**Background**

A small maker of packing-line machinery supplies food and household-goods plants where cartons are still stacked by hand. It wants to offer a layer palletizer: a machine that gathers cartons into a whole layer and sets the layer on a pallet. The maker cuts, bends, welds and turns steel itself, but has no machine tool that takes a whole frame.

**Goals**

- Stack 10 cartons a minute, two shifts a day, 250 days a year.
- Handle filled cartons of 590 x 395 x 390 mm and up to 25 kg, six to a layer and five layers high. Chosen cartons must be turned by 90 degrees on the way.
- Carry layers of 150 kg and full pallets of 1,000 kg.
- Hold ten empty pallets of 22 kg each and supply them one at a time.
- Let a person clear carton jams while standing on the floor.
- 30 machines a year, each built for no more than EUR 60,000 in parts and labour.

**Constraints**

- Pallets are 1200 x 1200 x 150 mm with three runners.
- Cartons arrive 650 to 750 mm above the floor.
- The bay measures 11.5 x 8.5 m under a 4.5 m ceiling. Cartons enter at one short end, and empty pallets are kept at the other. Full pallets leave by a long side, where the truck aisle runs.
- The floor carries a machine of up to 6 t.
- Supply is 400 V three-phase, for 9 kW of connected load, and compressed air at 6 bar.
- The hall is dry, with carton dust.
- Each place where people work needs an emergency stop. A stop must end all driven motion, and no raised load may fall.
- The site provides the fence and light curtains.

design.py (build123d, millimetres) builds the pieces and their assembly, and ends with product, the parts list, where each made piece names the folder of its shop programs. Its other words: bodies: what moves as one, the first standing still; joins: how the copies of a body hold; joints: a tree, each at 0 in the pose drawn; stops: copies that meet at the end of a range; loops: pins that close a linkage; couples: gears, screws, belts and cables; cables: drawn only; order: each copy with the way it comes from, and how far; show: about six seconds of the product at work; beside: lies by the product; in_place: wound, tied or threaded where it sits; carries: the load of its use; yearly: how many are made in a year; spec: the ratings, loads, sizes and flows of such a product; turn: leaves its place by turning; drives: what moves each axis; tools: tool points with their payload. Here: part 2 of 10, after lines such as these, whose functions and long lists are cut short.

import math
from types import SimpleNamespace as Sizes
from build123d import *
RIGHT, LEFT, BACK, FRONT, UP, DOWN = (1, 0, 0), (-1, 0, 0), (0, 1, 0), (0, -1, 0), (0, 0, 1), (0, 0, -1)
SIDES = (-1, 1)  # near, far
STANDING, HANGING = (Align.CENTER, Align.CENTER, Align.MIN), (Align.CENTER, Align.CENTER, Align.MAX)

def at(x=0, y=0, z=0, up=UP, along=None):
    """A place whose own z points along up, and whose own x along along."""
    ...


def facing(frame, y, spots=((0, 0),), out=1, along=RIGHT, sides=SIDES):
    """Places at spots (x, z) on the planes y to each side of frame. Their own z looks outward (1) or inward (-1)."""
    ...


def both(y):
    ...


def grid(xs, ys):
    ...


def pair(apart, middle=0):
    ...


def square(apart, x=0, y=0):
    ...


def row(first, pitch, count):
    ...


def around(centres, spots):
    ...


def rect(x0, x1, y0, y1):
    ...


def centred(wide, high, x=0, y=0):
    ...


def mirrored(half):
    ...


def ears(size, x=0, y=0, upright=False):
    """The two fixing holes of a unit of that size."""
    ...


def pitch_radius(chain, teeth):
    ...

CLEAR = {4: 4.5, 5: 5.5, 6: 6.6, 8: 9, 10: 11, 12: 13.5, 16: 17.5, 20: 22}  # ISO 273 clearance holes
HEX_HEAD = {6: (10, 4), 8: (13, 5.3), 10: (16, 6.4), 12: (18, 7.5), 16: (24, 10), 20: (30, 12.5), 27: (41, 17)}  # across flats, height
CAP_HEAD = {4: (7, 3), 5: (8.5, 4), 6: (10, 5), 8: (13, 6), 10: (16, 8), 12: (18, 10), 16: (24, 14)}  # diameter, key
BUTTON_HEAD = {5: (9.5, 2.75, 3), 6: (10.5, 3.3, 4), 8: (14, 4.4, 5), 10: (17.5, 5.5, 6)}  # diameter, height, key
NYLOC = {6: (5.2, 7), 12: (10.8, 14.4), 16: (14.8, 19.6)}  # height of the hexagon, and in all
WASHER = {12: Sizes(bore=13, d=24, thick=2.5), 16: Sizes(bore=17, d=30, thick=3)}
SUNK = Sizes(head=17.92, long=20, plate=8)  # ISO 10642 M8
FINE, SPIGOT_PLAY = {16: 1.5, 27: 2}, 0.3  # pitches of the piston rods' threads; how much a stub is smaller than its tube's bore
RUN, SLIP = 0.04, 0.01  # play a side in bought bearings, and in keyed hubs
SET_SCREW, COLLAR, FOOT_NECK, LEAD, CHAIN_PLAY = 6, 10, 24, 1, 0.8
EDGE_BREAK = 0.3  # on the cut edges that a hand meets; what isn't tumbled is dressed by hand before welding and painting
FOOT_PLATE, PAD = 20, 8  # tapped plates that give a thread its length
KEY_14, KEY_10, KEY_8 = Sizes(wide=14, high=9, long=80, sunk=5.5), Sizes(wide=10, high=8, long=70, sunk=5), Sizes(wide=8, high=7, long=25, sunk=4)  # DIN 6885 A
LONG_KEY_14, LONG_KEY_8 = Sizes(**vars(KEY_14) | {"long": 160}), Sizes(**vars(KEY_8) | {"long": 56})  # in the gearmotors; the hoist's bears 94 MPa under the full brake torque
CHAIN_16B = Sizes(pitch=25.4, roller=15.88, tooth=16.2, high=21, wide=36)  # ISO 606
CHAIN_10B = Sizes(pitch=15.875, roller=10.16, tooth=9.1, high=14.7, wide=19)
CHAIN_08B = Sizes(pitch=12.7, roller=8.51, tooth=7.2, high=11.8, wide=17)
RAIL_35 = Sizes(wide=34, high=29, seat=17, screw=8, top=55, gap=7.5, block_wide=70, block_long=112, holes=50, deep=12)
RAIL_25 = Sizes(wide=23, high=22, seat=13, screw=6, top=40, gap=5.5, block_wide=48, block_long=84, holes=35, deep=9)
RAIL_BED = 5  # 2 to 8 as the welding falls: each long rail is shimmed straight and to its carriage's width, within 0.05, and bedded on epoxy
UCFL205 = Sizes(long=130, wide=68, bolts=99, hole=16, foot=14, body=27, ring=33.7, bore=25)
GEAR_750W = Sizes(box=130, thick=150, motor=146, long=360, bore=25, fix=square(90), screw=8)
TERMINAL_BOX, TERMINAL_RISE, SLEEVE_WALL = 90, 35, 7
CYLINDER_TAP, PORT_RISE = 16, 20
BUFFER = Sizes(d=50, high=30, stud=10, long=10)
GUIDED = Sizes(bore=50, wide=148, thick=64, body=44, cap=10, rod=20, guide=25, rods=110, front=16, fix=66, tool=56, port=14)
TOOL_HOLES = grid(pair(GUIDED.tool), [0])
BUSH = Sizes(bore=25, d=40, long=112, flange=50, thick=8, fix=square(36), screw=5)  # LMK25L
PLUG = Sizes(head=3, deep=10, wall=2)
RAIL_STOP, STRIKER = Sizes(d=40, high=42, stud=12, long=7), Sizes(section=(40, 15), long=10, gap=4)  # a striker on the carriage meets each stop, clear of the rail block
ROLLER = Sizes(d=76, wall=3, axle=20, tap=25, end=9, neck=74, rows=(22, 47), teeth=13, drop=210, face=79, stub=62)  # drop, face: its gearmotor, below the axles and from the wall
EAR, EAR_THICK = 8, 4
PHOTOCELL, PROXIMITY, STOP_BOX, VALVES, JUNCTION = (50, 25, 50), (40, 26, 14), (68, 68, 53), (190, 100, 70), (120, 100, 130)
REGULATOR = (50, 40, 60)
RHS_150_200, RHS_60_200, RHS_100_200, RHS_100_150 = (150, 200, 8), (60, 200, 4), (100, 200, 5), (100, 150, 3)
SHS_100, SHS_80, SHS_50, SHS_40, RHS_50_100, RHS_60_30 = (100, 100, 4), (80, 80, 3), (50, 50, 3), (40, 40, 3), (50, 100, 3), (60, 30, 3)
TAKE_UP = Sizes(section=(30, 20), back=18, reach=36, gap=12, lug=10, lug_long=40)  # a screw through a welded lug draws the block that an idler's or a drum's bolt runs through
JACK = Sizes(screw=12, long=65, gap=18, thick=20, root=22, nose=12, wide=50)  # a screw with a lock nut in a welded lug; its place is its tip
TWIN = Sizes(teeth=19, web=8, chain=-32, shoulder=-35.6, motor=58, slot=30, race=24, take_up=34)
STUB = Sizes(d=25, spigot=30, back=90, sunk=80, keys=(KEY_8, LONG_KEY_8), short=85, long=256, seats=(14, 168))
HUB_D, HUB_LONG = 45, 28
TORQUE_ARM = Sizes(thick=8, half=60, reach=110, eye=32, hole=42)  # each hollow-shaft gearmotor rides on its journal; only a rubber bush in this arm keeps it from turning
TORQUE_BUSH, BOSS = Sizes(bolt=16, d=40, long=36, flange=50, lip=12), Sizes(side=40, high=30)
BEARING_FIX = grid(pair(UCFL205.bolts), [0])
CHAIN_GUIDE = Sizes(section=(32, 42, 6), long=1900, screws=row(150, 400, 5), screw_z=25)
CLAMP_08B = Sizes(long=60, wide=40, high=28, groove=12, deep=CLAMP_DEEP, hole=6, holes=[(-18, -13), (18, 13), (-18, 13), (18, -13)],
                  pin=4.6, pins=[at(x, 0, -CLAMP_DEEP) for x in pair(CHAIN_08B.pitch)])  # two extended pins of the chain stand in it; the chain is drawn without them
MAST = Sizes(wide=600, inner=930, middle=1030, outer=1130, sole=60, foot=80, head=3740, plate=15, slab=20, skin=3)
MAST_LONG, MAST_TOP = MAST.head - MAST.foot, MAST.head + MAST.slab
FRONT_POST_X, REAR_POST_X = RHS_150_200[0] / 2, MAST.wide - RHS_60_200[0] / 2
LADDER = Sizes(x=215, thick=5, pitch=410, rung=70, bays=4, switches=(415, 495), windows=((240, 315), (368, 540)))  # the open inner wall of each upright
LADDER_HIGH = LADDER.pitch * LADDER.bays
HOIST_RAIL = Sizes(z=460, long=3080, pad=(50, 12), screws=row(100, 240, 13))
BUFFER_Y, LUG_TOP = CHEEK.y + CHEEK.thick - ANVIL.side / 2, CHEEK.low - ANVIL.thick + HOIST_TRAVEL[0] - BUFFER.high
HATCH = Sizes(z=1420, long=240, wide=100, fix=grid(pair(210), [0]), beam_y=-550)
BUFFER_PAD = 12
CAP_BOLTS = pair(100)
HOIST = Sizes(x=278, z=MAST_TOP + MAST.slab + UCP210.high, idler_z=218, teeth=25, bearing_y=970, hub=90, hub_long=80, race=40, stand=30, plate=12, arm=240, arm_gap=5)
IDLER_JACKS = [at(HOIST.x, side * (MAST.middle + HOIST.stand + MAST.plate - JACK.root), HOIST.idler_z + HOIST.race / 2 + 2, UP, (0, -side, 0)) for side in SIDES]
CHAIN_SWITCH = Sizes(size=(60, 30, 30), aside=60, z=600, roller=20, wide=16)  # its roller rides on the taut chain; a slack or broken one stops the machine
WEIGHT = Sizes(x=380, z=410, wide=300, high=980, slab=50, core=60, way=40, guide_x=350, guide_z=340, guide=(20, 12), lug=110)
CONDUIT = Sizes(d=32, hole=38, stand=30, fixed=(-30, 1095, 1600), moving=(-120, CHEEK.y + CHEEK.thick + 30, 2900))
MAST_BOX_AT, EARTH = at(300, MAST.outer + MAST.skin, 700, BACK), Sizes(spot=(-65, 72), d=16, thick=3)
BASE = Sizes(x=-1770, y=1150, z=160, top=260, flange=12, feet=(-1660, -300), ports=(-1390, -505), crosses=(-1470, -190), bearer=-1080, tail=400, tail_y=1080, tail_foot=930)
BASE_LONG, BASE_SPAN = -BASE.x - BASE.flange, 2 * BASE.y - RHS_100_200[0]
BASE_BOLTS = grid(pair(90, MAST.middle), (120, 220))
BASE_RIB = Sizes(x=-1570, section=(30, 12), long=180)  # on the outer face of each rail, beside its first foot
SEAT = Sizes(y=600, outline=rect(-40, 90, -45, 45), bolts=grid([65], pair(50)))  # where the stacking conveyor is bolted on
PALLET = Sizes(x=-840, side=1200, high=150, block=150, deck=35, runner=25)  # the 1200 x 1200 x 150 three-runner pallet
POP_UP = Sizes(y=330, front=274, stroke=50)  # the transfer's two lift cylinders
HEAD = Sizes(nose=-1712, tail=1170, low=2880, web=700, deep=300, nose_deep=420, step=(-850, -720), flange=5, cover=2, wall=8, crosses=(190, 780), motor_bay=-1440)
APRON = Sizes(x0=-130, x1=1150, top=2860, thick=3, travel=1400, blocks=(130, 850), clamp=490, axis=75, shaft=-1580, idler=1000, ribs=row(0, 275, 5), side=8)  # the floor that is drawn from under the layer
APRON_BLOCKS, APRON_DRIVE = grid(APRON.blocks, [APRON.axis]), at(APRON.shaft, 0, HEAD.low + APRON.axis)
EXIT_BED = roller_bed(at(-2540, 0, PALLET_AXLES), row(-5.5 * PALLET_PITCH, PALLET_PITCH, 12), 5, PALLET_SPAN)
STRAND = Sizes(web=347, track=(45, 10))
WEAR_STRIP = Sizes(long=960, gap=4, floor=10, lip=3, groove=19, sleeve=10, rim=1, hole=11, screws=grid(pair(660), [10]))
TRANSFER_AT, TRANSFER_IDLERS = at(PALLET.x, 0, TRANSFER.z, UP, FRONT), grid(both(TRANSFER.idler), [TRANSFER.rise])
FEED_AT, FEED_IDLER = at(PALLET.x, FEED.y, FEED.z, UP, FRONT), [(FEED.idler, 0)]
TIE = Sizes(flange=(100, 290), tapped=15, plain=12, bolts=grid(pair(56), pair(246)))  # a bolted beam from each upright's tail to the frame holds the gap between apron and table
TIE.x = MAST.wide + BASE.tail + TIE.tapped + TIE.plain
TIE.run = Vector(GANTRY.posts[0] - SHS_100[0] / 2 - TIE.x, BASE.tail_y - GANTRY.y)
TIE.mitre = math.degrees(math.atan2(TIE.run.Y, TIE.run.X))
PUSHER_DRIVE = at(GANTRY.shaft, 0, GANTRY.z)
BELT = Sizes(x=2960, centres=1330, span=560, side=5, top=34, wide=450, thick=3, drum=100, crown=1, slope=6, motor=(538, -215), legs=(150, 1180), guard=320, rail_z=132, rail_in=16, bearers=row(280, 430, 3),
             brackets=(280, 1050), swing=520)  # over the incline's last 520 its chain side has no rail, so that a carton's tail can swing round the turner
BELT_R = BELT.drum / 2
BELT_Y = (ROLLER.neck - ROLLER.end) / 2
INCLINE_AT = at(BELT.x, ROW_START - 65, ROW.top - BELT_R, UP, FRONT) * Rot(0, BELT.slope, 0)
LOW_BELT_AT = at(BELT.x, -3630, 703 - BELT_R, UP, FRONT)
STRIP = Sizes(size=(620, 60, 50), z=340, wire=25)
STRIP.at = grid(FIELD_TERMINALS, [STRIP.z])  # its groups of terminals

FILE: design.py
DUCT = Sizes(size=(620, 40, 60), at=grid([0], (460, 790, 1090, 1480, 1720, 1970)))
MAIN_SWITCH, BREAKER = Sizes(size=(76, 130, 90), at=[(-270, 1850)]), Sizes(size=(54, 85, 70), at=grid(row(-150, 90, 4), [1850]))
SUPPLY, PLC = Sizes(size=(60, 125, 125), at=[(250, 1850)]), Sizes(size=(330, 100, 75), at=[(-140, 1600)])
SAFETY, CONTACTOR = Sizes(size=(45, 100, 115), at=[(100, 1600)]), Sizes(size=(45, 80, 90), at=grid((190, 280), [1600]))
HOIST_INVERTER, INVERTER = Sizes(size=(140, 260, 170), at=[(-230, 1285)]), Sizes(size=(72, 160, 135), at=grid(row(-70, 115, 4), [1285]) + grid(row(-185, 115, 5), [940]))
BRAKE_RELAYS, RESISTOR = Sizes(size=(120, 90, 60), at=[(-230, 625)]), Sizes(size=(340, 80, 60), at=[(100, 625)])
PANEL_UNITS = (MAIN_SWITCH, BREAKER, SUPPLY, PLC, SAFETY, CONTACTOR, HOIST_INVERTER, INVERTER, BRAKE_RELAYS, RESISTOR)
PANEL_SCREWS = [hole for unit in (DUCT, *PANEL_UNITS) for hole in around(unit.at, ears(unit.size))] + ears(STRIP.size, 0, STRIP.z)
TOP, BOTTOM = 1, -1

PANEL_WIRES = [  # from and to: a unit, which of them, and its row of terminals
    ((STRIP, 22, TOP), (MAIN_SWITCH, 0, TOP)), ((MAIN_SWITCH, 0, BOTTOM), (CONTACTOR, 0, TOP)), ((CONTACTOR, 0, BOTTOM), (CONTACTOR, 1, TOP)),
    *[((CONTACTOR, 1, BOTTOM), (BREAKER, k, TOP)) for k in range(3)],
    ((BREAKER, 0, BOTTOM), (BRAKE_RELAYS, 0, TOP)), ((BREAKER, 0, BOTTOM), (HOIST_INVERTER, 0, TOP)), ((HOIST_INVERTER, 0, BOTTOM), (RESISTOR, 0, TOP)),
    *[((HOIST_INVERTER, 0, BOTTOM), (STRIP, pole, TOP)) for pole in (14, 15)],
    *[((BREAKER, 1 + (k > 3), BOTTOM), (INVERTER, k, TOP)) for k in range(len(INVERTER.at))],
    *[((INVERTER, k, BOTTOM), (STRIP, pole, TOP)) for k, poles in enumerate(((7, 8), (16, 17), [0], [1], [2], [10], [11], [12], [20])) for pole in poles],
    ((MAIN_SWITCH, 0, BOTTOM), (BREAKER, 3, TOP)), ((BREAKER, 3, BOTTOM), (SUPPLY, 0, TOP)),
    *[((SUPPLY, 0, BOTTOM), (unit, 0, TOP)) for unit in (PLC, SAFETY)],
    *[((SAFETY, 0, BOTTOM), end) for end in ((CONTACTOR, 0, BOTTOM), (CONTACTOR, 1, BOTTOM), (BRAKE_RELAYS, 0, TOP), (STRIP, 5, TOP), (STRIP, 6, TOP), (STRIP, 18, TOP), (PLC, 0, BOTTOM))],
    *[((BRAKE_RELAYS, 0, BOTTOM), (STRIP, pole, TOP)) for pole in (7, 14, 16)],
    *[((PLC, 0, BOTTOM), (unit, 0, TOP)) for unit in (HOIST_INVERTER, INVERTER, BRAKE_RELAYS)],
    *[((INVERTER, k - 1, BOTTOM), (INVERTER, k, BOTTOM)) for k in range(1, len(INVERTER.at))],  # fieldbus
    *[((PLC, 0, BOTTOM), (STRIP, pole, TOP)) for pole in (3, 4, 9, 13, 18, 19)],
]
SCREEN, DOOR_STOP = Sizes(size=(270, 210, 30), at=[(0, 1550)]), Sizes(size=STOP_BOX, at=[(0, 1300)])
RESET = Sizes(size=(40, 40, 30), at=[(0, 1180)])
CLEARING = Sizes(size=RESET.size, at=[(0, 1060)])  # held to bring a jammed layer down to the table's level
FAN, OUTLET = Sizes(size=(200, 200, 40), at=[(0, 500)]), Sizes(size=(200, 200, 20), at=[(0, 1900)])
SWITCH_HANDLE = Sizes(size=(66, 66, 20), at=MAIN_SWITCH.at, shaft=8, sunk=10)
DOOR_SCREWS = [hole for unit in (SCREEN, DOOR_STOP, RESET, CLEARING, FAN, OUTLET, SWITCH_HANDLE) for hole in around(unit.at, ears(unit.size))]
PLUG_AT = at(1900, 2600, 45, BACK)

# ---------------------------------------------------------------- Cables and hoses
POWER, SIGNAL, SENSOR, REED_LEAD, AIR_MAIN, HOSE = 12, 8, 5, 3, 10, 8  # diameters
CORD, GREEN, BLUE, CLEAR_HOSE = "black rubber", "green plastic", "#3a62b8 plastic", "white plastic"
APRON_MOTOR_AT, PUSHER_MOTOR_AT = facing(APRON_DRIVE, HEAD.web + TWIN.motor, along=UP)[1], facing(PUSHER_DRIVE, HEAD.web + TWIN.motor, along=DOWN)[1]
TRANSFER_MOTOR_AT, FEED_MOTOR_AT = facing(TRANSFER_AT, STRAND.web + TWIN.motor, along=LEFT)[1], facing(FEED_AT, STRAND.web + TWIN.motor, along=DOWN)[1]
BELT_MOTORS_AT = [facing(place, BELT.span / 2 - ROLLER.face, [BELT.motor], -1)[0] for place in (INCLINE_AT, LOW_BELT_AT)]

# ---------------------------------------------------------------- What the machine works on
CARTON = Sizes(long=590, wide=395, high=390, board=4, gap=4)
LAYER = grid(row(PALLET.x + APRON.travel - 30 - CARTON.wide - CARTON.gap, CARTON.wide + CARTON.gap, 3), pair(CARTON.long + CARTON.gap))  # on the apron
STACKS_AT, STACK_TIERS = [at(2280, -5025, 0, UP, BACK), at(2780, -5520), at(2780, -5920)], 5
BELT_CARTON_AT = LOW_BELT_AT * at(760, BELT_Y, BELT_R + BELT.thick)
ROLLED = 360 / math.pi / ROLLER.d  # degrees of a roller for each millimetre
PALLET_OUT, BELT_STEP, TO_GATE = PALLET.x - EXIT_BED.at.position.X, 500, 22


# ---------------------------------------------------------------- Stock forms that the pieces share
def plate(thick, outline, *holes, windows=(), corner=0, edge=0):
    """A flat piece on z = 0. Each of holes is (diameter, spots); windows are outlines; edge is the break on outline and windows."""
    with BuildPart() as piece:
        with BuildSketch() as face:
            Polygon(*anticlockwise(outline), align=None)
            if corner:
                fillet(face.vertices(), corner)
            for window in windows:
                Polygon(*anticlockwise(window), align=None, mode=Mode.SUBTRACT)
            for d, spots in holes:
                with Locations(*spots):
                    Circle(d / 2, mode=Mode.SUBTRACT)
        extrude(amount=thick, dir=UP)
        if edge:
            chamfer([rim for side in piece.faces().filter_by(Plane.XY) for rim in side.edges() if not rim.is_closed], edge)
    return piece.part


def anticlockwise(points):
    area = sum(a[0] * b[1] - a[1] * b[0] for a, b in zip(points, points[1:] + points[:1]))
    return points if area > 0 else points[::-1]


def tube(section, length, *holes):
    """A hollow section (wide, high, wall) along x from 0. Each of holes is (diameter, face, spots along and across), through one wall."""
    wide, high, thick = section
    with BuildPart() as piece:
        with BuildSketch(Plane.YZ):
            RectangleRounded(wide, high, 2 * thick)
            RectangleRounded(wide - 2 * thick, high - 2 * thick, thick, mode=Mode.SUBTRACT)
        extrude(amount=length)
        for d, face, spots in holes:
            with Locations(*[at(x, face[1] * (wide - thick) / 2 or across, face[2] * (high - thick) / 2 or across, face) for x, across in spots]):
                Cylinder(d / 2, thick + 2, mode=Mode.SUBTRACT)
    return piece.part


def bar(section, length, *holes, edge=0):
    """A flat bar (wide, thick) along x from 0, lying on z = 0, with holes through it."""
    return plate(section[1], rect(0, length, *pair(section[0])), *holes, edge=edge)


def folded(thick, line, length, *holes, radius=None, windows=(), edge=0):
    """A sheet bent to the middle line (y, z), along x from 0. Each of holes is (diameter, direction, points); windows are (place, wide, high); edge is the break on its outline."""
    radius = radius or 1.5 * thick
    points = [Vector(*p) for p in line]
    ways = [(b - a).normalized() for a, b in zip(points, points[1:])]
    lefts = [Vector(-w.Y, w.X) for w in ways]
    mitres = [lefts[0], *[(a + b) / (1 + a.dot(b)) for a, b in zip(lefts, lefts[1:])], lefts[-1]]
    faces = {side: [p + m * (side * thick / 2) for p, m in zip(points, mitres)] for side in SIDES}
    with BuildPart() as piece:
        with BuildSketch(Plane.YZ) as section:
            Polygon(*anticlockwise([(p.X, p.Y) for p in faces[-1] + faces[1][::-1]]), align=None)
            for k, (a, b) in enumerate(zip(ways, ways[1:]), 1):
                for side in SIDES:
                    fillet(section.vertices().sort_by_distance(faces[side][k])[0], radius + thick * (side * a.cross(b).Z < 0))
        extrude(amount=length, dir=RIGHT)
        if edge:
            cuts = [*piece.faces().filter_by(Plane.YZ), *[piece.faces().sort_by_distance((length / 2, *line[k]))[0] for k in (0, -1)]]
            chamfer([rim for cut in cuts for rim in cut.edges() if not math.isclose(rim.length, thick)], edge)
        for d, way, spots in holes:
            with Locations(*[at(*spot, way) for spot in spots]):
                Cylinder(d / 2, 3 * thick, mode=Mode.SUBTRACT)
        for place, wide, high in windows:
            with Locations(place):
                Box(wide, high, 3 * thick, mode=Mode.SUBTRACT)
    return piece.part


def angle(section, length, *holes, edge=0):
    """An angle (flange, web, wall) along x from 0, its corner on the axis. Each of holes is (diameter, spots (x, z)) in the web; edge is the break on its sawn ends."""
    flange, web, thick = section
    with BuildPart() as piece:
        with BuildSketch(Plane.YZ):
            Polygon((0, 0), (flange, 0), (flange, thick), (thick, thick), (thick, web), (0, web), align=None)
        extrude(amount=length)
        if edge:
            chamfer(piece.edges().filter_by(Plane.YZ), edge)
        for d, spots in holes:
            with Locations(*[at(x, 0, z, BACK) for x, z in spots]):
                Cylinder(d / 2, thick, align=STANDING, mode=Mode.SUBTRACT)
    return piece.part


def round_stock(d, length, bore=0):
    """Round bar or tube along x from 0."""
    with BuildPart() as piece:
        with BuildSketch(Plane.YZ):
            Circle(d / 2)
            if bore:
                Circle(bore / 2, mode=Mode.SUBTRACT)
        extrude(amount=length)
    return piece.part


def stub_shaft(size, long, seats):
    """A shaft end that is welded into a tube: the shoulder is z = 0, the journal rises along z, the keyways face +x."""
    with BuildPart() as piece:
        Cylinder(size.d / 2, long, align=STANDING)
        Cylinder((size.spigot - SPIGOT_PLAY) / 2, size.back, align=HANGING)
        chamfer(piece.edges().group_by(Axis.Z)[0] + piece.edges().group_by(Axis.Z)[-1], LEAD)
        for key, seat in zip(size.keys, seats):
            with BuildSketch(Plane.YZ.offset(size.d / 2 - key.sunk)):
                with Locations((0, seat)):
                    SlotOverall(key.long, key.wide, rotation=90)
            extrude(amount=key.high, mode=Mode.SUBTRACT)
    return piece.part


def collared_stub(size, long, seats):
    """A shaft end with a collar of the tube's diameter, which is bevelled for a butt weld and blends into the journal."""
    with BuildPart() as piece:
        add(stub_shaft(size, long, seats))
        add(turned_body((0, 0), (size.collar / 2, 0), (size.collar / 2, -size.land), ((size.spigot - SPIGOT_PLAY) / 2, -size.land - size.bevel), (0, -size.land - size.bevel)))
        fillet(piece.edges().filter_by(GeomType.CIRCLE).sort_by_distance((0, 0, 0))[0], size.fillet)
    return piece.part


def grooved_block(size):
    """A block below z = 0 with a groove along x in its top, holes beside the groove, and holes for a chain's pins."""
    with BuildPart() as piece:
        Box(size.long, size.wide, size.high, align=HANGING)
        Box(size.long, size.groove, size.deep, align=HANGING, mode=Mode.SUBTRACT)
        with Locations(*size.holes):
            Hole(size.hole / 2)
        for place in size.pins:
            with Locations(place):
                Cylinder(size.pin / 2, size.wide, align=HANGING, mode=Mode.SUBTRACT)
    return piece.part


def pushing_plate(outline, edge=0):
    """The face that a guided cylinder pushes cartons with; its screws are sunk."""
    with BuildPart() as piece:
        add(plate(SUNK.plate, outline, corner=10, edge=edge))
        with Locations(*[(x, y, SUNK.plate) for x, y in TOOL_HOLES]):
            CounterSinkHole(CLEAR[8] / 2, SUNK.head / 2, counter_sink_angle=90)
    return piece.part


def torque_arm(thick, half, reach, hole, *holes, edge=0):
    """A plate on a gearmotor's face, with an eye for the rubber bush toward +x."""
    eye = TORQUE_ARM.eye
    outline = [(-half, -half), (half, -half), (reach + eye, -eye), (reach + eye, eye), (half, half), (-half, half)]
    return plate(thick, outline, (hole, [(0, 0)]), (TORQUE_BUSH.d, [(reach, 0)]), *holes, corner=10, edge=edge)


def chain_track(strips):
    """The bar under the wear strips whose middles lie at strips."""
    wide, thick = STRAND.track
    return plate(thick, centred(len(strips) * (WEAR_STRIP.long + WEAR_STRIP.gap), wide), (6, around(grid(strips, [-wide / 2]), WEAR_STRIP.screws)))


# ---------------------------------------------------------------- Bought units, modelled simply
def hex_bolt(d, length):
    flats, high = HEX_HEAD[d]
    with BuildPart() as piece:
        with BuildSketch():
            RegularPolygon(flats / 2, 6, major_radius=False)
        extrude(amount=high)
        Cylinder(d / 2, length, align=HANGING)
    return piece.part


def cap_screw(d, length):
    head, key = CAP_HEAD[d]
    with BuildPart() as piece:
        Cylinder(head / 2, d, align=STANDING)
        Cylinder(d / 2, length, align=HANGING)
        with BuildSketch(Plane.XY.offset(d)):
            RegularPolygon(key / 2, 6, major_radius=False)
        extrude(amount=-0.55 * d, mode=Mode.SUBTRACT)
    return piece.part


def button_screw(d, length):
    head, high, key = BUTTON_HEAD[d]
    with BuildPart() as piece:
        with BuildSketch(Plane.XZ):
            Polygon((0, -length), (d / 2, -length), (d / 2, 0), (head / 2, 0), (head / 2, 0.2 * high), (0.4 * head, 0.6 * high), (0.24 * head, high), (0, high), align=None)
        revolve(axis=Axis.Z)
        with BuildSketch(Plane.XY.offset(high)):
            RegularPolygon(key / 2, 6, major_radius=False)
        extrude(amount=-0.6 * high, mode=Mode.SUBTRACT)
    return piece.part


def hex_nut(d, high):
    with BuildPart() as piece:
        with BuildSketch():
            RegularPolygon(HEX_HEAD[d][0] / 2, 6, major_radius=False)
            Circle(d / 2, mode=Mode.SUBTRACT)
        extrude(amount=high)
    return piece.part


def nyloc_nut(d):
    hexagon, high = NYLOC[d]
    with BuildPart() as piece:
        add(hex_nut(d, hexagon))
        add(turned_body((d / 2, hexagon), (0.47 * HEX_HEAD[d][0], hexagon), (0.4 * HEX_HEAD[d][0], high), (d / 2, high)))
    return piece.part


def washer(d):
    return turned_body(*rect(WASHER[d].bore / 2, WASHER[d].d / 2, 0, WASHER[d].thick))


def turned_body(*profile):
    """A body of revolution about z, from its (radius, z) corners."""
    with BuildPart() as piece:
        with BuildSketch(Plane.XZ):
            Polygon(*anticlockwise(list(profile)), align=None)
        revolve(axis=Axis.Z)
    return piece.part


def tube_plug(section):
    """Its head lies on the tube's end, z = 0; its ribs are drawn pressed flat"""
    wide, high, thick = section
    with BuildPart() as piece:
        with BuildSketch():
            RectangleRounded(wide, high, 2 * thick)
        extrude(amount=PLUG.head)
        with BuildSketch():
            RectangleRounded(wide - 2 * thick, high - 2 * thick, thick)
            RectangleRounded(wide - 2 * (thick + PLUG.wall), high - 2 * (thick + PLUG.wall), thick, mode=Mode.SUBTRACT)
        extrude(amount=-PLUG.deep)
    return piece.part


def grommet(bore, hole, sheet):
    r, lip = hole / 2, hole / 2 + 3
    return turned_body((bore / 2, -2), (r, -2), (r + 0.8, 0), (r, 0), (r, sheet), (lip, sheet), (lip, sheet + 2), (bore / 2, sheet + 2))


def parallel_key(key):
    with BuildPart() as piece:
        with BuildSketch():
            SlotOverall(key.long, key.wide)
        extrude(amount=key.high)
    return piece.part


def levelling_foot(d, base, high):
    """Its two holes take the floor anchors on site"""
    with BuildPart() as piece:
        add(turned_body((0, 0), (base / 2, 0), (base / 2, 8), (base / 4, 8), (d, 15), (d / 2, 15), (d / 2, high), (0, high)))
        with BuildSketch(Plane.XY.offset(15)):
            RegularPolygon(HEX_HEAD[d][0] / 2, 6, major_radius=False)
        extrude(amount=FOOT_NECK - 15)
        with Locations(*grid([0], pair(0.8 * base))):
            Hole(CLEAR[10] / 2)
    return piece.part


def rail_section(size, play):
    half, waist, high = size.wide / 2 + play, 0.36 * size.wide + play, size.high
    side = [(half, -play), (half, 0.45 * high), (waist, 0.58 * high), (waist, 0.68 * high), (half, 0.8 * high), (half, high + play)]
    return side + [(-y, z) for y, z in side[::-1]]


def profile_rail(size, length, screws):
    with BuildPart() as piece:
        with BuildSketch(Plane.YZ):
            Polygon(*rail_section(size, 0), align=None)
        extrude(amount=length)
        with Locations(*[(x, 0, size.high) for x in screws]):
            CounterBoreHole((size.screw + 1) / 2, (CAP_HEAD[size.screw][0] + 1) / 2, size.high - size.seat)
    return piece.part


def rail_bed(size, length, screws):
    return bar((size.wide, RAIL_BED), length, (size.screw + 1, grid(screws, [0])))


def rail_block(size):
    with BuildPart() as piece:
        with Locations((0, 0, size.top)):
            Box(0.7 * size.block_long, size.block_wide, size.top - size.gap, align=HANGING)
        with Locations((0, 0, size.gap)):  # end caps with wipers
            Box(size.block_long, size.block_wide - 2, size.top - size.gap - 2, align=STANDING)
        with BuildSketch(Plane.YZ):
            Polygon(*rail_section(size, 0.05), align=None)
        extrude(amount=size.block_long, both=True, mode=Mode.SUBTRACT)
        with Locations(*[(x, y, size.top) for x, y in square(size.holes)]):
            Cylinder(size.screw / 2, size.deep, align=HANGING, mode=Mode.SUBTRACT)
    return piece.part


def tip_radius(chain, teeth):
    return pitch_radius(chain, teeth) + 0.2 * chain.pitch


def toothed(chain, teeth):
    """The outline of a sprocket; the flanks are straight"""
    root, tip = pitch_radius(chain, teeth) - chain.roller / 2, tip_radius(chain, teeth)
    return [(r * math.cos(math.tau * (k + part) / teeth), r * math.sin(math.tau * (k + part) / teeth))
            for k in range(teeth) for r, part in ((root, -0.2), (root, 0.2), (tip, 0.42), (tip, 0.58))]


def sprocket(chain, teeth, bore, hub, long, key):
    """Teeth about z = 0, the hub toward +z, the keyway toward +x."""
    with BuildPart() as piece:
        with BuildSketch():
            Polygon(*toothed(chain, teeth), align=None)
        extrude(amount=chain.tooth / 2, both=True)
        with Locations((0, 0, -chain.tooth / 2)):
            Cylinder(hub / 2, long, align=STANDING)
        extrude(keyed_bore(bore, key), amount=long, both=True, mode=Mode.SUBTRACT)
        with Locations(at(0, 0, long / 2, LEFT)):  # set screw
            Cylinder(SET_SCREW / 2, hub, align=STANDING, mode=Mode.SUBTRACT)
    return piece.part


def keyed_bore(bore, key):
    with BuildSketch() as hole:
        Circle(bore / 2 + SLIP)
        Rectangle(bore / 2 - key.sunk + key.high + 0.3, key.wide + 2 * SLIP, align=(Align.MIN, Align.CENTER))
    return hole.sketch


def idler_wheel(chain, teeth, race):
    with BuildPart() as piece:
        with BuildSketch():
            Polygon(*toothed(chain, teeth), align=None)
            Circle(race / 2 + RUN, mode=Mode.SUBTRACT)
        extrude(amount=chain.tooth / 2, both=True)
    return piece.part


def idler_bearing(chain, race, bolt, stand):
    """The idler's inner ring and spacer: it seats on z = -stand."""
    lip, r = chain.tooth / 2 + 0.1, race / 2
    return turned_body((bolt / 2 + 0.1, -stand), (r + 2, -stand), (r + 2, -lip), (r, -lip), (r, lip), (r + 2, lip), (r + 2, idler_top(chain)), (bolt / 2 + 0.1, idler_top(chain)))


def idler_top(chain):
    return math.ceil(chain.tooth / 2 + 1.5)


def pillow_housing(size):
    """The shaft runs along z through the origin; the foot lies toward -y."""
    with BuildPart() as piece:
        with BuildSketch():
            Circle(size.high - 1)
            Rectangle(1.8 * size.high, size.high, align=(Align.CENTER, Align.MAX))
        extrude(amount=size.body / 2, both=True)
        with Locations((0, size.foot / 2 - size.high, 0)):
            Box(size.long, size.foot, size.wide)
        Cylinder(size.ring / 2 + RUN, size.wide, mode=Mode.SUBTRACT)
        with Locations(*[at(x, -size.high, 0, BACK) for x in pair(size.bolts)]):
            Cylinder(size.hole / 2, size.foot, align=STANDING, mode=Mode.SUBTRACT)
        with Locations(at(0, size.high - 3, 0, BACK)):  # grease nipple
            Cylinder(3.5, 10, align=STANDING)
    return piece.part


def gearmotor_case(size):
    """A right-angle gearmotor: the mounting face is z = 0, the output turns about z, the motor lies along +x."""
    axis = Plane((size.box / 2, 0, size.thick / 2), x_dir=BACK, z_dir=RIGHT)
    with BuildPart() as piece:
        with BuildSketch():
            RectangleRounded(size.box, size.box, size.box / 8)
        extrude(amount=size.thick)
        with BuildSketch(axis):  # adapter
            Circle(0.36 * size.motor)
        extrude(amount=0.1 * size.long)
        with BuildSketch(axis.offset(0.1 * size.long)):  # finned stator
            Circle(0.43 * size.motor)
            with PolarLocations(0.43 * size.motor, 16):
                Rectangle(0.11 * size.motor, 4)
        extrude(amount=0.55 * size.long)
        with BuildSketch(axis.offset(0.65 * size.long)):  # cowl over brake, fan and encoder
            Circle(size.motor / 2)
        extrude(amount=0.35 * size.long)
        chamfer(piece.edges().group_by(Axis.X)[-1], 0.08 * size.motor)
        with Locations((terminal(size)[0], size.motor / 2, size.thick / 2)):
            Box(TERMINAL_BOX, 2 * TERMINAL_RISE, TERMINAL_BOX)
        Cylinder(size.bore / 2 + SLEEVE_WALL + RUN, size.thick, align=STANDING, mode=Mode.SUBTRACT)
        with Locations((0, 0, size.thick / 2)):  # room of the output wheel
            Cylinder(size.bore + 1, 20.2, mode=Mode.SUBTRACT)
        with Locations(*size.fix):
            Cylinder(size.screw / 2, 2.5 * size.screw, align=STANDING, mode=Mode.SUBTRACT)
    return piece.part


def terminal(size):
    """Where the cable enters a gearmotor's terminal box."""
    return (size.box / 2 + 0.35 * size.long, size.motor / 2 + TERMINAL_RISE, size.thick / 2)


def gearmotor_output(size, key, stub=0):
    """The hollow output, or with stub a solid keyed shaft that stands so far out of the mounting face."""
    with BuildPart() as piece:
        with Locations((0, 0, size.thick / 2)):
            Cylinder(size.bore / 2 + SLEEVE_WALL, size.thick - 2)
            Cylinder(size.bore, 20)
        if stub:
            with Locations((0, 0, -stub)):
                Cylinder(size.bore / 2, stub + 2, align=STANDING)
            with Locations(at(size.bore / 2 - key.sunk, 0, 2 + key.long / 2 - stub, RIGHT, UP)):
                add(parallel_key(key))
        else:
            with Locations((0, 0, size.thick + COLLAR)):  # its collar is locked to the journal
                Cylinder(size.bore / 2 + SLEEVE_WALL, 2 * COLLAR, align=HANGING)
            extrude(keyed_bore(size.bore, key), amount=size.thick + COLLAR, mode=Mode.SUBTRACT)
            with Locations(at(0, 0, size.thick + COLLAR / 2, LEFT)):
                Cylinder(SET_SCREW / 2, size.bore, align=STANDING, mode=Mode.SUBTRACT)
    return piece.part


def cylinder_barrel(size, stroke):
    """ISO 15552: the front face is z = 0 and the rod points to +z."""
    long = size.body + stroke
    with BuildPart() as piece:
        with BuildSketch(Plane.XY, Plane.XY.offset(size.cap - long)):
            RectangleRounded(size.side, size.side, size.side / 10)
        extrude(amount=-size.cap)
        with BuildSketch(Plane.XY.offset(-size.cap)):
            RectangleRounded(size.side - 3, size.side - 3, size.side / 8)
            with PolarLocations(size.side / 2 - 1.5, 4):
                Rectangle(5, 5, mode=Mode.SUBTRACT)  # slots for the reed switches
        extrude(amount=2 * size.cap - long)
        Cylinder(size.collar / 2, size.nose, align=STANDING)
        with Locations((0, 0, -long / 2)):
            Cylinder(size.bore / 2, long - 2 * size.cap, mode=Mode.SUBTRACT)
        Cylinder(size.rod / 2 + RUN, 2 * size.cap + 2, mode=Mode.SUBTRACT)
        with Locations(*[(x, y, z) for x, y in square(size.holes) for z in (0, -long)]):
            Cylinder(size.screw / 2, 2 * CYLINDER_TAP, mode=Mode.SUBTRACT)
        with Locations(*[at(0, size.side / 2, z, BACK) for z in (-size.cap / 2, size.cap / 2 - long)]):  # flow controls
            Cylinder(8, PORT_RISE, align=STANDING)
    return piece.part


def cylinder_rod(size, stroke):
    """The piston and its rod, drawn right in."""
    back = size.cap - size.body - stroke
    with BuildPart() as piece:
        with Locations((0, 0, back)):
            Cylinder(size.bore / 2 - RUN, size.body - 2 * size.cap, align=STANDING)
            Cylinder(size.rod / 2, size.shoulder - back, align=STANDING)
        with Locations((0, 0, size.shoulder)):
            Cylinder(size.thread / 2, 2 * size.thread, align=STANDING)
    return piece.part


def guided_fix(stroke):
    return grid((-36, 15 - GUIDED.body - stroke), pair(GUIDED.fix))


def guided_ports(stroke):
    return [(x, 0, GUIDED.thick + GUIDED.port / 2) for x in (-30, 20 - GUIDED.body - stroke)]


def guided_body(stroke):
    """A compact guided cylinder: it is screwed down on z = 0 and pushes toward +x, with a guide rod each side of the piston."""
    long, middle = GUIDED.body + stroke, GUIDED.thick / 2
    with BuildPart() as piece:
        Box(long, GUIDED.wide, GUIDED.thick, align=(Align.MAX, Align.CENTER, Align.MIN))
        chamfer(piece.edges().filter_by(Axis.X), 3)
        with Locations(at(-GUIDED.cap, 0, middle, LEFT)):
            Cylinder(GUIDED.bore / 2, long - 2 * GUIDED.cap, align=STANDING, mode=Mode.SUBTRACT)
            Cylinder(GUIDED.rod / 2 + RUN, GUIDED.cap, align=HANGING, mode=Mode.SUBTRACT)
        with Locations(*[at(0, y, middle, LEFT) for y in pair(GUIDED.rods)]):
            Cylinder(GUIDED.guide / 2 + RUN, long, align=STANDING, mode=Mode.SUBTRACT)
        with Locations(*guided_fix(stroke)):
            Cylinder(4, CYLINDER_TAP, align=STANDING, mode=Mode.SUBTRACT)
        with Locations(*guided_ports(stroke)):  # flow controls
            Box(GUIDED.port, GUIDED.port, GUIDED.port)
    return piece.part


def guided_slide(stroke):
    long, middle = GUIDED.body + stroke, GUIDED.thick / 2
    with BuildPart() as piece:
        with Locations(at(GUIDED.front, 0, middle, LEFT)):
            Box(GUIDED.wide - 2, GUIDED.thick - 4, GUIDED.front - 2, align=STANDING)
            Cylinder(GUIDED.rod / 2, GUIDED.front + long - GUIDED.cap, align=STANDING)
            with Locations(*grid(pair(GUIDED.rods), [0])):
                Cylinder(GUIDED.guide / 2, GUIDED.front + long, align=STANDING)
            with Locations(*grid(pair(GUIDED.tool), [0])):
                Cylinder(4, GUIDED.front, align=STANDING, mode=Mode.SUBTRACT)
        with Locations(at(GUIDED.cap - long, 0, middle, RIGHT)):
            Cylinder(GUIDED.bore / 2 - RUN, GUIDED.body - 2 * GUIDED.cap, align=STANDING)
    return piece.part


def bearing_insert(size, z0, z1):
    """The turning ring of a housed bearing, with a flinger each side of the housing, which fills z0 to z1."""
    r, inner = size.ring / 2, size.bore / 2 + SLIP
    with BuildPart() as piece:
        add(turned_body((inner, z0 - 2), (r + 2, z0 - 2), (r + 2, z0 - 0.1), (r, z0 - 0.1), (r, z1 + 0.1), (r + 2, z1 + 0.1), (r + 2, z1 + COLLAR), (inner, z1 + COLLAR)))
        with Locations(at(0, 0, z1 + COLLAR / 2, LEFT)):
            Cylinder(SET_SCREW / 2, size.ring, align=STANDING, mode=Mode.SUBTRACT)
    return piece.part


def loop_outline(centres, r):
    """The outline that lies r outside the wheels' centres."""
    with BuildSketch() as face:
        if len(centres) == 2:
            a, b = (Vector(*c) for c in centres)
            with Locations((a + b) / 2):
                SlotCenterToCenter((b - a).length, 2 * r, rotation=math.degrees(math.atan2(b.Y - a.Y, b.X - a.X)))
        else:
            Polygon(*anticlockwise(centres), align=None)
            offset(amount=r)
    return face.sketch


def band(centres, inner, outer, wide):
    with BuildPart() as piece:
        extrude(loop_outline(centres, outer), amount=wide / 2, both=True)
        extrude(loop_outline(centres, inner), amount=wide, both=True, mode=Mode.SUBTRACT)
    return piece.part


def snubbed_outline(centres, r, out):
    """The outline that lies out from a chain's pitch line. It runs anticlockwise round the wheels; the last one stands outside the loop."""
    wheels = [(Vector(*centre), r) for centre in centres[:-1]] + [(Vector(*centres[-1]), -r)]
    runs = []
    for (a, first), (b, second) in zip(wheels, wheels[1:] + wheels[:1]):
        way = (b - a).normalized().rotate(Axis.Z, math.degrees(math.asin((first - second) / (b - a).length)))
        right = Vector(way.Y, -way.X)
        runs.append((a + right * (first + out), b + right * (second + out), way))
    with BuildSketch() as face:
        with BuildLine():
            for (start, end, way), (onward, _, _) in zip(runs, runs[1:] + runs[:1]):
                Line(start, end)
                TangentArc(end, onward, tangent=way)
        make_face()
    return face.sketch


def chain_loop(chain, teeth, *centres, snubbed=False):
    """An endless roller chain that bears on each sprocket where a run meets it; its links and pins are drawn as one band that stands still"""
    r = pitch_radius(chain, teeth)
    with BuildPart() as piece:
        if snubbed:
            extrude(snubbed_outline(centres, r, chain.high / 2), amount=chain.wide / 2, both=True)
            extrude(snubbed_outline(centres, r, -chain.high / 2), amount=chain.wide, both=True, mode=Mode.SUBTRACT)
        else:
            add(band(list(centres), r - chain.high / 2, r + chain.high / 2, chain.wide))
        with Locations(*[(x, y + (-CHAIN_PLAY if k else CHAIN_PLAY)) for k, (x, y) in enumerate(centres)]):
            Cylinder(tip_radius(chain, teeth) + CHAIN_PLAY + RUN, chain.tooth + 2, mode=Mode.SUBTRACT)
    return piece.part


def roller_axle(span):
    """The fixed axle of a conveyor roller, from wall (z = 0) to wall, tapped at both ends."""
    r, end = ROLLER.axle / 2, ROLLER.end - 0.1
    return turned_body((0, ROLLER.tap), (6, ROLLER.tap), (6, 0), (r + 2, 0), (r + 2, end), (r, end), (r, span - end), (r + 2, span - end), (r + 2, span),
                       (6, span), (6, span - ROLLER.tap), (0, span - ROLLER.tap))


def roller_shell(span, rows, d=ROLLER.d, crown=0):
    """Its tube, with a sealed bearing in each end and a sprocket at each of rows. A drum's outer thirds fall by crown, which keeps the belt in the middle."""
    bore, r, far = ROLLER.axle / 2 + RUN, d / 2, span - ROLLER.end
    face = [(r - crown, ROLLER.neck), *(grid([r], pair((far - ROLLER.neck) / 3, (far + ROLLER.neck) / 2)) if crown else []), (r - crown, far)]
    with BuildPart() as piece:
        add(turned_body((bore, ROLLER.end), (HUB_D / 2, ROLLER.end), (HUB_D / 2, ROLLER.neck), *face, (bore, far), (bore, far - 20),
                        (r - ROLLER.wall, far - 20), (r - ROLLER.wall, ROLLER.neck + 20), (bore + 2, ROLLER.neck + 20), (bore + 2, ROLLER.end + 20), (bore, ROLLER.end + 20)))
        for z in rows:
            with BuildSketch(Plane.XY.offset(z)):
                Polygon(*toothed(CHAIN_10B, ROLLER.teeth), align=None)
                Circle(HUB_D / 2 - 1, mode=Mode.SUBTRACT)
            extrude(amount=CHAIN_10B.tooth / 2, both=True)
    return piece.part


def device(size, *details):
    """An electrical or pneumatic unit on z = 0, with a fixing ear at each end of x; details are (x, y, long, wide, rise) on its face."""
    with BuildPart() as piece:
        Box(*size, align=STANDING)
        chamfer(piece.edges().group_by(Axis.Z)[-1], 2)
        Box(size[0] + 4 * EAR, min(size[1], 30), EAR_THICK, align=STANDING)
        for x, y, long, wide, rise in details:
            with Locations((x, y, size[2])):
                Box(long, wide, rise, align=STANDING)
        with Locations(*ears(size)):
            Cylinder(CLEAR[5] / 2, EAR_THICK, align=STANDING, mode=Mode.SUBTRACT)
    return piece.part


def set_screw(d, length):
    with BuildPart() as piece:
        Cylinder(d / 2, length, align=HANGING)
        with BuildSketch():
            RegularPolygon(d / 4, 6, major_radius=False)
        extrude(amount=-d / 2, mode=Mode.SUBTRACT)
    return piece.part


def make_heavy_foot():
    return levelling_foot(20, 160, 110)


def make_foot():
    return levelling_foot(16, 120, 130)


def make_lock_nut_m20():
    return hex_nut(20, 10)


def make_lock_nut_m16():
    return hex_nut(16, 8)


def make_lock_nut_m12():
    return hex_nut(12, 6)


def make_buffer():
    return turned_body((0, -BUFFER.long), (BUFFER.stud / 2, -BUFFER.long), (BUFFER.stud / 2, 0), (BUFFER.d / 2, 0), (BUFFER.d / 2 - 3, BUFFER.high), (0, BUFFER.high))


def make_key_14():
    return parallel_key(KEY_14)


def make_long_key_14():
    return parallel_key(LONG_KEY_14)


def make_key_10():
    return parallel_key(KEY_10)


def make_key_8():
    return parallel_key(KEY_8)


def make_long_key_8():
    return parallel_key(LONG_KEY_8)


def make_rail_stop():
    r, stud_r = RAIL_STOP.d / 2, RAIL_STOP.stud / 2
    return turned_body((0, -RAIL_STOP.long), (stud_r, -RAIL_STOP.long), (stud_r, 0), (r, 0), (r, RAIL_STOP.high), (0, RAIL_STOP.high))


def make_striker():
    return bar(STRIKER.section, STRIKER.long)


def make_nyloc_nut_m6():
    return nyloc_nut(6)


def make_nyloc_nut_m12():
    return nyloc_nut(12)


def make_nyloc_nut_m16():
    return nyloc_nut(16)


def make_washer_m12():
    return washer(12)


def make_washer_m16():
    return washer(16)


def make_sunk_screw_m8x20():
    with BuildPart() as piece:
        add(turned_body((0, -SUNK.long), (4, -SUNK.long), (4, 4 - SUNK.head / 2), (SUNK.head / 2, 0), (0, 0)))
        with BuildSketch():
            RegularPolygon(2.5, 6, major_radius=False)
        extrude(amount=-3, mode=Mode.SUBTRACT)
    return piece.part


def make_rod_nut_m16():
    return hex_nut(16, 8)


def make_block_25():
    return rail_block(RAIL_25)


def make_short_stub():
    return stub_shaft(STUB, STUB.short, STUB.seats[:1])


def make_long_stub():
    return stub_shaft(STUB, STUB.long, STUB.seats)


def make_sprocket_08b():
    return sprocket(CHAIN_08B, TWIN.teeth, STUB.d, HUB_D, HUB_LONG, KEY_8)


def make_idler_08b():
    return idler_wheel(CHAIN_08B, TWIN.teeth, TWIN.race)


def make_idler_08b_ring():
    return idler_bearing(CHAIN_08B, TWIN.race, 12, -TWIN.chain)


def make_flange_bearing():
    with BuildPart() as piece:
        with BuildSketch():
            SlotOverall(UCFL205.long, UCFL205.long - UCFL205.bolts)
            Polygon(*mirrored([(13, -31), (55, -14), (55, 14), (13, 31)]), align=None)
            with Locations(*BEARING_FIX):
                Circle(UCFL205.hole / 2, mode=Mode.SUBTRACT)
        extrude(amount=UCFL205.foot)
        Cylinder(UCFL205.wide / 2, UCFL205.body, align=STANDING)
        Cylinder(UCFL205.ring / 2 + RUN, UCFL205.body, align=STANDING, mode=Mode.SUBTRACT)
        Cylinder(UCFL205.ring / 2 + 6, 5, align=STANDING, mode=Mode.SUBTRACT)
    return piece.part


def make_flange_bearing_ring():
    return bearing_insert(UCFL205, 5, UCFL205.body)


def make_motor_bracket():
    return torque_arm(TORQUE_ARM.thick, TORQUE_ARM.half, TORQUE_ARM.reach, TORQUE_ARM.hole, (CLEAR[8], GEAR_750W.fix))


def make_torque_bush():
    bore, r, rim = TORQUE_BUSH.bolt / 2 + 0.1, TORQUE_BUSH.d / 2, TORQUE_BUSH.flange / 2
    return turned_body((bore, 0), (rim, 0), (rim, TORQUE_BUSH.lip), (r, TORQUE_BUSH.lip), (r, TORQUE_BUSH.long - LEAD), (r - LEAD, TORQUE_BUSH.long), (bore, TORQUE_BUSH.long))


def make_tapped_boss():
    return bar((BOSS.side, BOSS.high), BOSS.side, (TORQUE_BUSH.bolt, [(BOSS.side / 2, 0)]))


def make_take_up_block():
    wide, thick = TAKE_UP.section
    with BuildPart() as piece:
        add(plate(thick, rect(-TAKE_UP.back, TAKE_UP.reach, *pair(wide)), (13, [(0, 0)])))
        with Locations(at(0, 0, thick / 2, RIGHT)):
            Cylinder(5, TAKE_UP.reach, align=STANDING, mode=Mode.SUBTRACT)
    return piece.part


def make_take_up_lug():
    return bar((TAKE_UP.section[1], TAKE_UP.lug), TAKE_UP.lug_long, (CLEAR[10], [(TAKE_UP.lug_long / 2, 0)]))


def make_jack_lug():
    return plate(JACK.thick, rect(-JACK.root, JACK.nose, *pair(JACK.wide)), (JACK.screw, [(0, 0)]))


def make_brake_gearmotor():
    return gearmotor_case(GEAR_750W)


def make_brake_gearmotor_output():
    return gearmotor_output(GEAR_750W, KEY_8)


def make_chain_clamp():
    return grooved_block(CLAMP_08B)


def make_chain_guide():
    with BuildPart() as piece:
        add(angle(CHAIN_GUIDE.section, CHAIN_GUIDE.long))
        with Locations(*grid(CHAIN_GUIDE.screws, [CHAIN_GUIDE.screw_z])):
            Hole(CLEAR[5] / 2)
    return piece.part


def make_guided_cylinder():
    return guided_body(100)


def make_guided_cylinder_slide():
    return guided_slide(100)


def ball_bush(size):
    with BuildPart() as piece:
        Box(size.flange, size.flange, size.thick, align=STANDING)
        Cylinder(size.d / 2, size.long, align=STANDING)
        Cylinder(size.bore / 2 + RUN, size.long, align=STANDING, mode=Mode.SUBTRACT)
        with Locations(*size.fix):
            Cylinder(CLEAR[size.screw] / 2, size.thick, align=STANDING, mode=Mode.SUBTRACT)
    return piece.part


def make_linear_bush():
    return ball_bush(BUSH)


def guide_rod(long):
    """Hard-chromed shafting that stands on z = 0, with an M12 end."""
    r = BUSH.bore / 2
    return turned_body((0, -18), (6, -18), (6, 0), (r, 0), (r, long - LEAD), (r - LEAD, long), (0, long))


def make_tube_plug_40():
    return tube_plug(SHS_40)


def make_tube_plug_50():
    return tube_plug(SHS_50)


def make_tube_plug_80():
    return tube_plug(SHS_80)


def make_tube_plug_100():
    return tube_plug(SHS_100)


def make_tube_plug_50x100():
    return tube_plug(RHS_50_100)


def make_tube_plug_100x150():
    return tube_plug(RHS_100_150)


def make_foot_plate():
    return plate(FOOT_PLATE, centred(80, 80), (16, [(0, 0)]), corner=6)


def make_valve_pad():
    return plate(PAD, centred(230, VALVES[1]), (5, ears(VALVES)), corner=6)


def make_eye_pad():
    return plate(PAD, centred(90, 30), (5, ears(PHOTOCELL)))


def make_photocell():
    return device(PHOTOCELL, (10, 0, 16, 16, 3))


def make_proximity_switch():
    return device(PROXIMITY)


def make_valve_island():
    return device(VALVES, *[(x, 0, 22, 84, 45) for x in row(-70, 28, 6)])


def make_pressure_regulator():
    with BuildPart() as piece:
        add(device(REGULATOR))
        with Locations((0, 0, REGULATOR[2])):  # knob
            Cylinder(15, 30, align=STANDING)
        with Locations(at(0, -REGULATOR[1] / 2, REGULATOR[2] / 2, FRONT)):  # gauge
            Cylinder(20, 15, align=STANDING)
    return piece.part


def make_stop_station():
    return device(STOP_BOX)


def make_stop_button():
    return turned_body(*[(r, STOP_BOX[2] + z) for r, z in ((0, 0), (14, 0), (14, 20), (20, 20), (20, 34), (14, 39), (0, 39))])


def make_front_post():
    bolts = [(z - MAST.foot, y - MAST.middle) for y, z in BASE_BOLTS]
    hatch = HATCH.z - MAST.foot
    return tube(RHS_150_200, MAST_LONG, (CLEAR[12], FRONT, bolts), (5, FRONT, around([(hatch, 0)], HATCH.fix)), (25, FRONT, [(hatch, 0)]),
                (5, BACK, around(grid([CHAIN_SWITCH.z - MAST.foot], both(CHAIN_SWITCH.aside)), ears(CHAIN_SWITCH.size))))


def make_nut_plate():
    return plate(MAST.plate, rect(-70, 70, MAST.foot, 250), (12, around([(-MAST.middle, 0)], BASE_BOLTS)))  # inside the front post


def make_rear_post():
    return tube(RHS_60_200, MAST_LONG, (8, FRONT, [(100, 0)]))


def make_mast_sole(edge=EDGE_BREAK):
    return plate(MAST.slab, rect(0, MAST.wide, *pair(RHS_150_200[1])), (20, [(FRONT_POST_X, 0)]), edge=edge)


def make_front_post_cap():
    return plate(MAST.slab, centred(*RHS_150_200[:2]), (16, grid([0], CAP_BOLTS)))


def make_rear_post_cap():
    return plate(MAST.slab, centred(*RHS_60_200[:2]), (16, grid([0], CAP_BOLTS)))


def make_mast_skin():
    return bar((MAST.wide, MAST.skin), MAST_TOP - MAST.sole, edge=EDGE_BREAK)


def make_ladder(edge=EDGE_BREAK):
    bays = row(0, LADDER.pitch, LADDER.bays)
    return plate(LADDER.thick, rect(LADDER.x, MAST.wide, 0, LADDER_HIGH), (5, around(grid(LADDER.switches, bays[1::2]), ears(PROXIMITY))),
                 windows=[rect(x0, x1, z + LADDER.rung / 2, z + LADDER.pitch - LADDER.rung / 2) for x0, x1 in LADDER.windows for z in bays], edge=edge)


def make_weight_guide():
    return bar(WEIGHT.guide, 3300)


def make_rail_pad():
    return bar(HOIST_RAIL.pad, HOIST_RAIL.long, (8, grid(HOIST_RAIL.screws, [0])))


def make_buffer_pad():
    return plate(BUFFER_PAD, centred(70, 70), (BUFFER.stud, [(0, 0)]))


def make_buffer_lug():
    return plate(MAST.slab, rect(-35, MAST.inner - BUFFER_Y, -55, 55), (BUFFER.stud, [(0, 0)]))

def make_idler_stand():
    return plate(MAST.plate, rect(-60, 60, MAST.foot - HOIST.idler_z, IDLER_JACKS[0].position.Z + JACK.gap - HOIST.idler_z), windows=[centred(CLEAR[16], 50)])


def make_mast_tail():
    return tube(RHS_100_200, BASE.tail, (CLEAR[20], DOWN, [(BASE.tail_foot - MAST.wide, 0)]))


def make_tail_flange():
    return plate(TIE.tapped, centred(*TIE.flange), (12, TIE.bolts), corner=6)


def make_beam_end_cap():
    return plate(3, centred(*RHS_100_200[:2]), corner=10)


def make_foot_pad():
    return plate(MAST.slab, centred(120, 80), (20, [(0, 0)]))


def make_base_rail(edge=EDGE_BREAK):
    ports = [(x - BASE.x, -35) for x in BASE.ports]  # drilled round
    with BuildPart() as piece:
        add(tube(RHS_100_200, BASE_LONG, (CLEAR[20], DOWN, [(x - BASE.x, 0) for x in BASE.feet]), (50, FRONT, ports), (50, BACK, ports)))
        if edge:
            chamfer([rim for rim in piece.edges().filter_by(Plane.XZ) if rim.is_closed], edge)
    return piece.part


def make_base_rib():
    return bar(BASE_RIB.section, BASE_RIB.long)


def make_base_end_beam():
    return tube(RHS_100_200, BASE_SPAN, (8, DOWN, [(100, 0)]))


def make_base_cross_beam():
    return tube(SHS_100, BASE_SPAN, (8, DOWN, [(100, 0)]))


def make_base_flange():
    return plate(BASE.flange, rect(MAST.inner + 15 - BASE.y, 50, -100, 100), (CLEAR[12], [(y - BASE.y, z - BASE.z) for y, z in BASE_BOLTS]))


def make_conveyor_seat():
    return plate(12, SEAT.outline, (12, SEAT.bolts))


def make_lift_cylinder_mount():
    return plate(12, rect(BASE.bearer + 50 - PALLET.x, 80, 70 - POP_UP.front, 0), (CLEAR[8], [(y, x) for x, y in guided_fix(POP_UP.stroke)]))


def make_cable_hatch():
    return plate(2, centred(HATCH.long, HATCH.wide), (CLEAR[5], HATCH.fix), corner=6)


def make_beam_hatch():
    return plate(2, centred(HATCH.long, HATCH.wide - 10), (CLEAR[5], HATCH.fix), corner=6)


def make_conduit_holder():
    return plate(8, centred(2 * CONDUIT.stand, 56), (CONDUIT.hole, [(0, 0)]))


def make_conduit_bush():
    return grommet(CONDUIT.d, CONDUIT.hole, 8)


def make_shoe_washer():
    return turned_body(*rect(4.2, 12, 0, 2))


def make_box_pad():
    return plate(PAD, rect(-85, 85, -55, 90), (5, ears(JUNCTION)), (6, [EARTH.spot]), corner=6)


def make_earth_lug():
    return turned_body(*rect(3.2, EARTH.d / 2, 0, EARTH.thick))


def make_hoist_rail():
    return profile_rail(RAIL_35, HOIST_RAIL.long, HOIST_RAIL.screws)  # on the long rails only every second to fourth hole and screw is drawn


def make_hoist_rail_bed():
    return rail_bed(RAIL_35, HOIST_RAIL.long, HOIST_RAIL.screws)


def make_block_35():
    return rail_block(RAIL_35)


def make_hoist_idler():
    return idler_wheel(CHAIN_16B, HOIST.teeth, HOIST.race)


def make_hoist_idler_ring():
    return idler_bearing(CHAIN_16B, HOIST.race, 16, HOIST.stand)
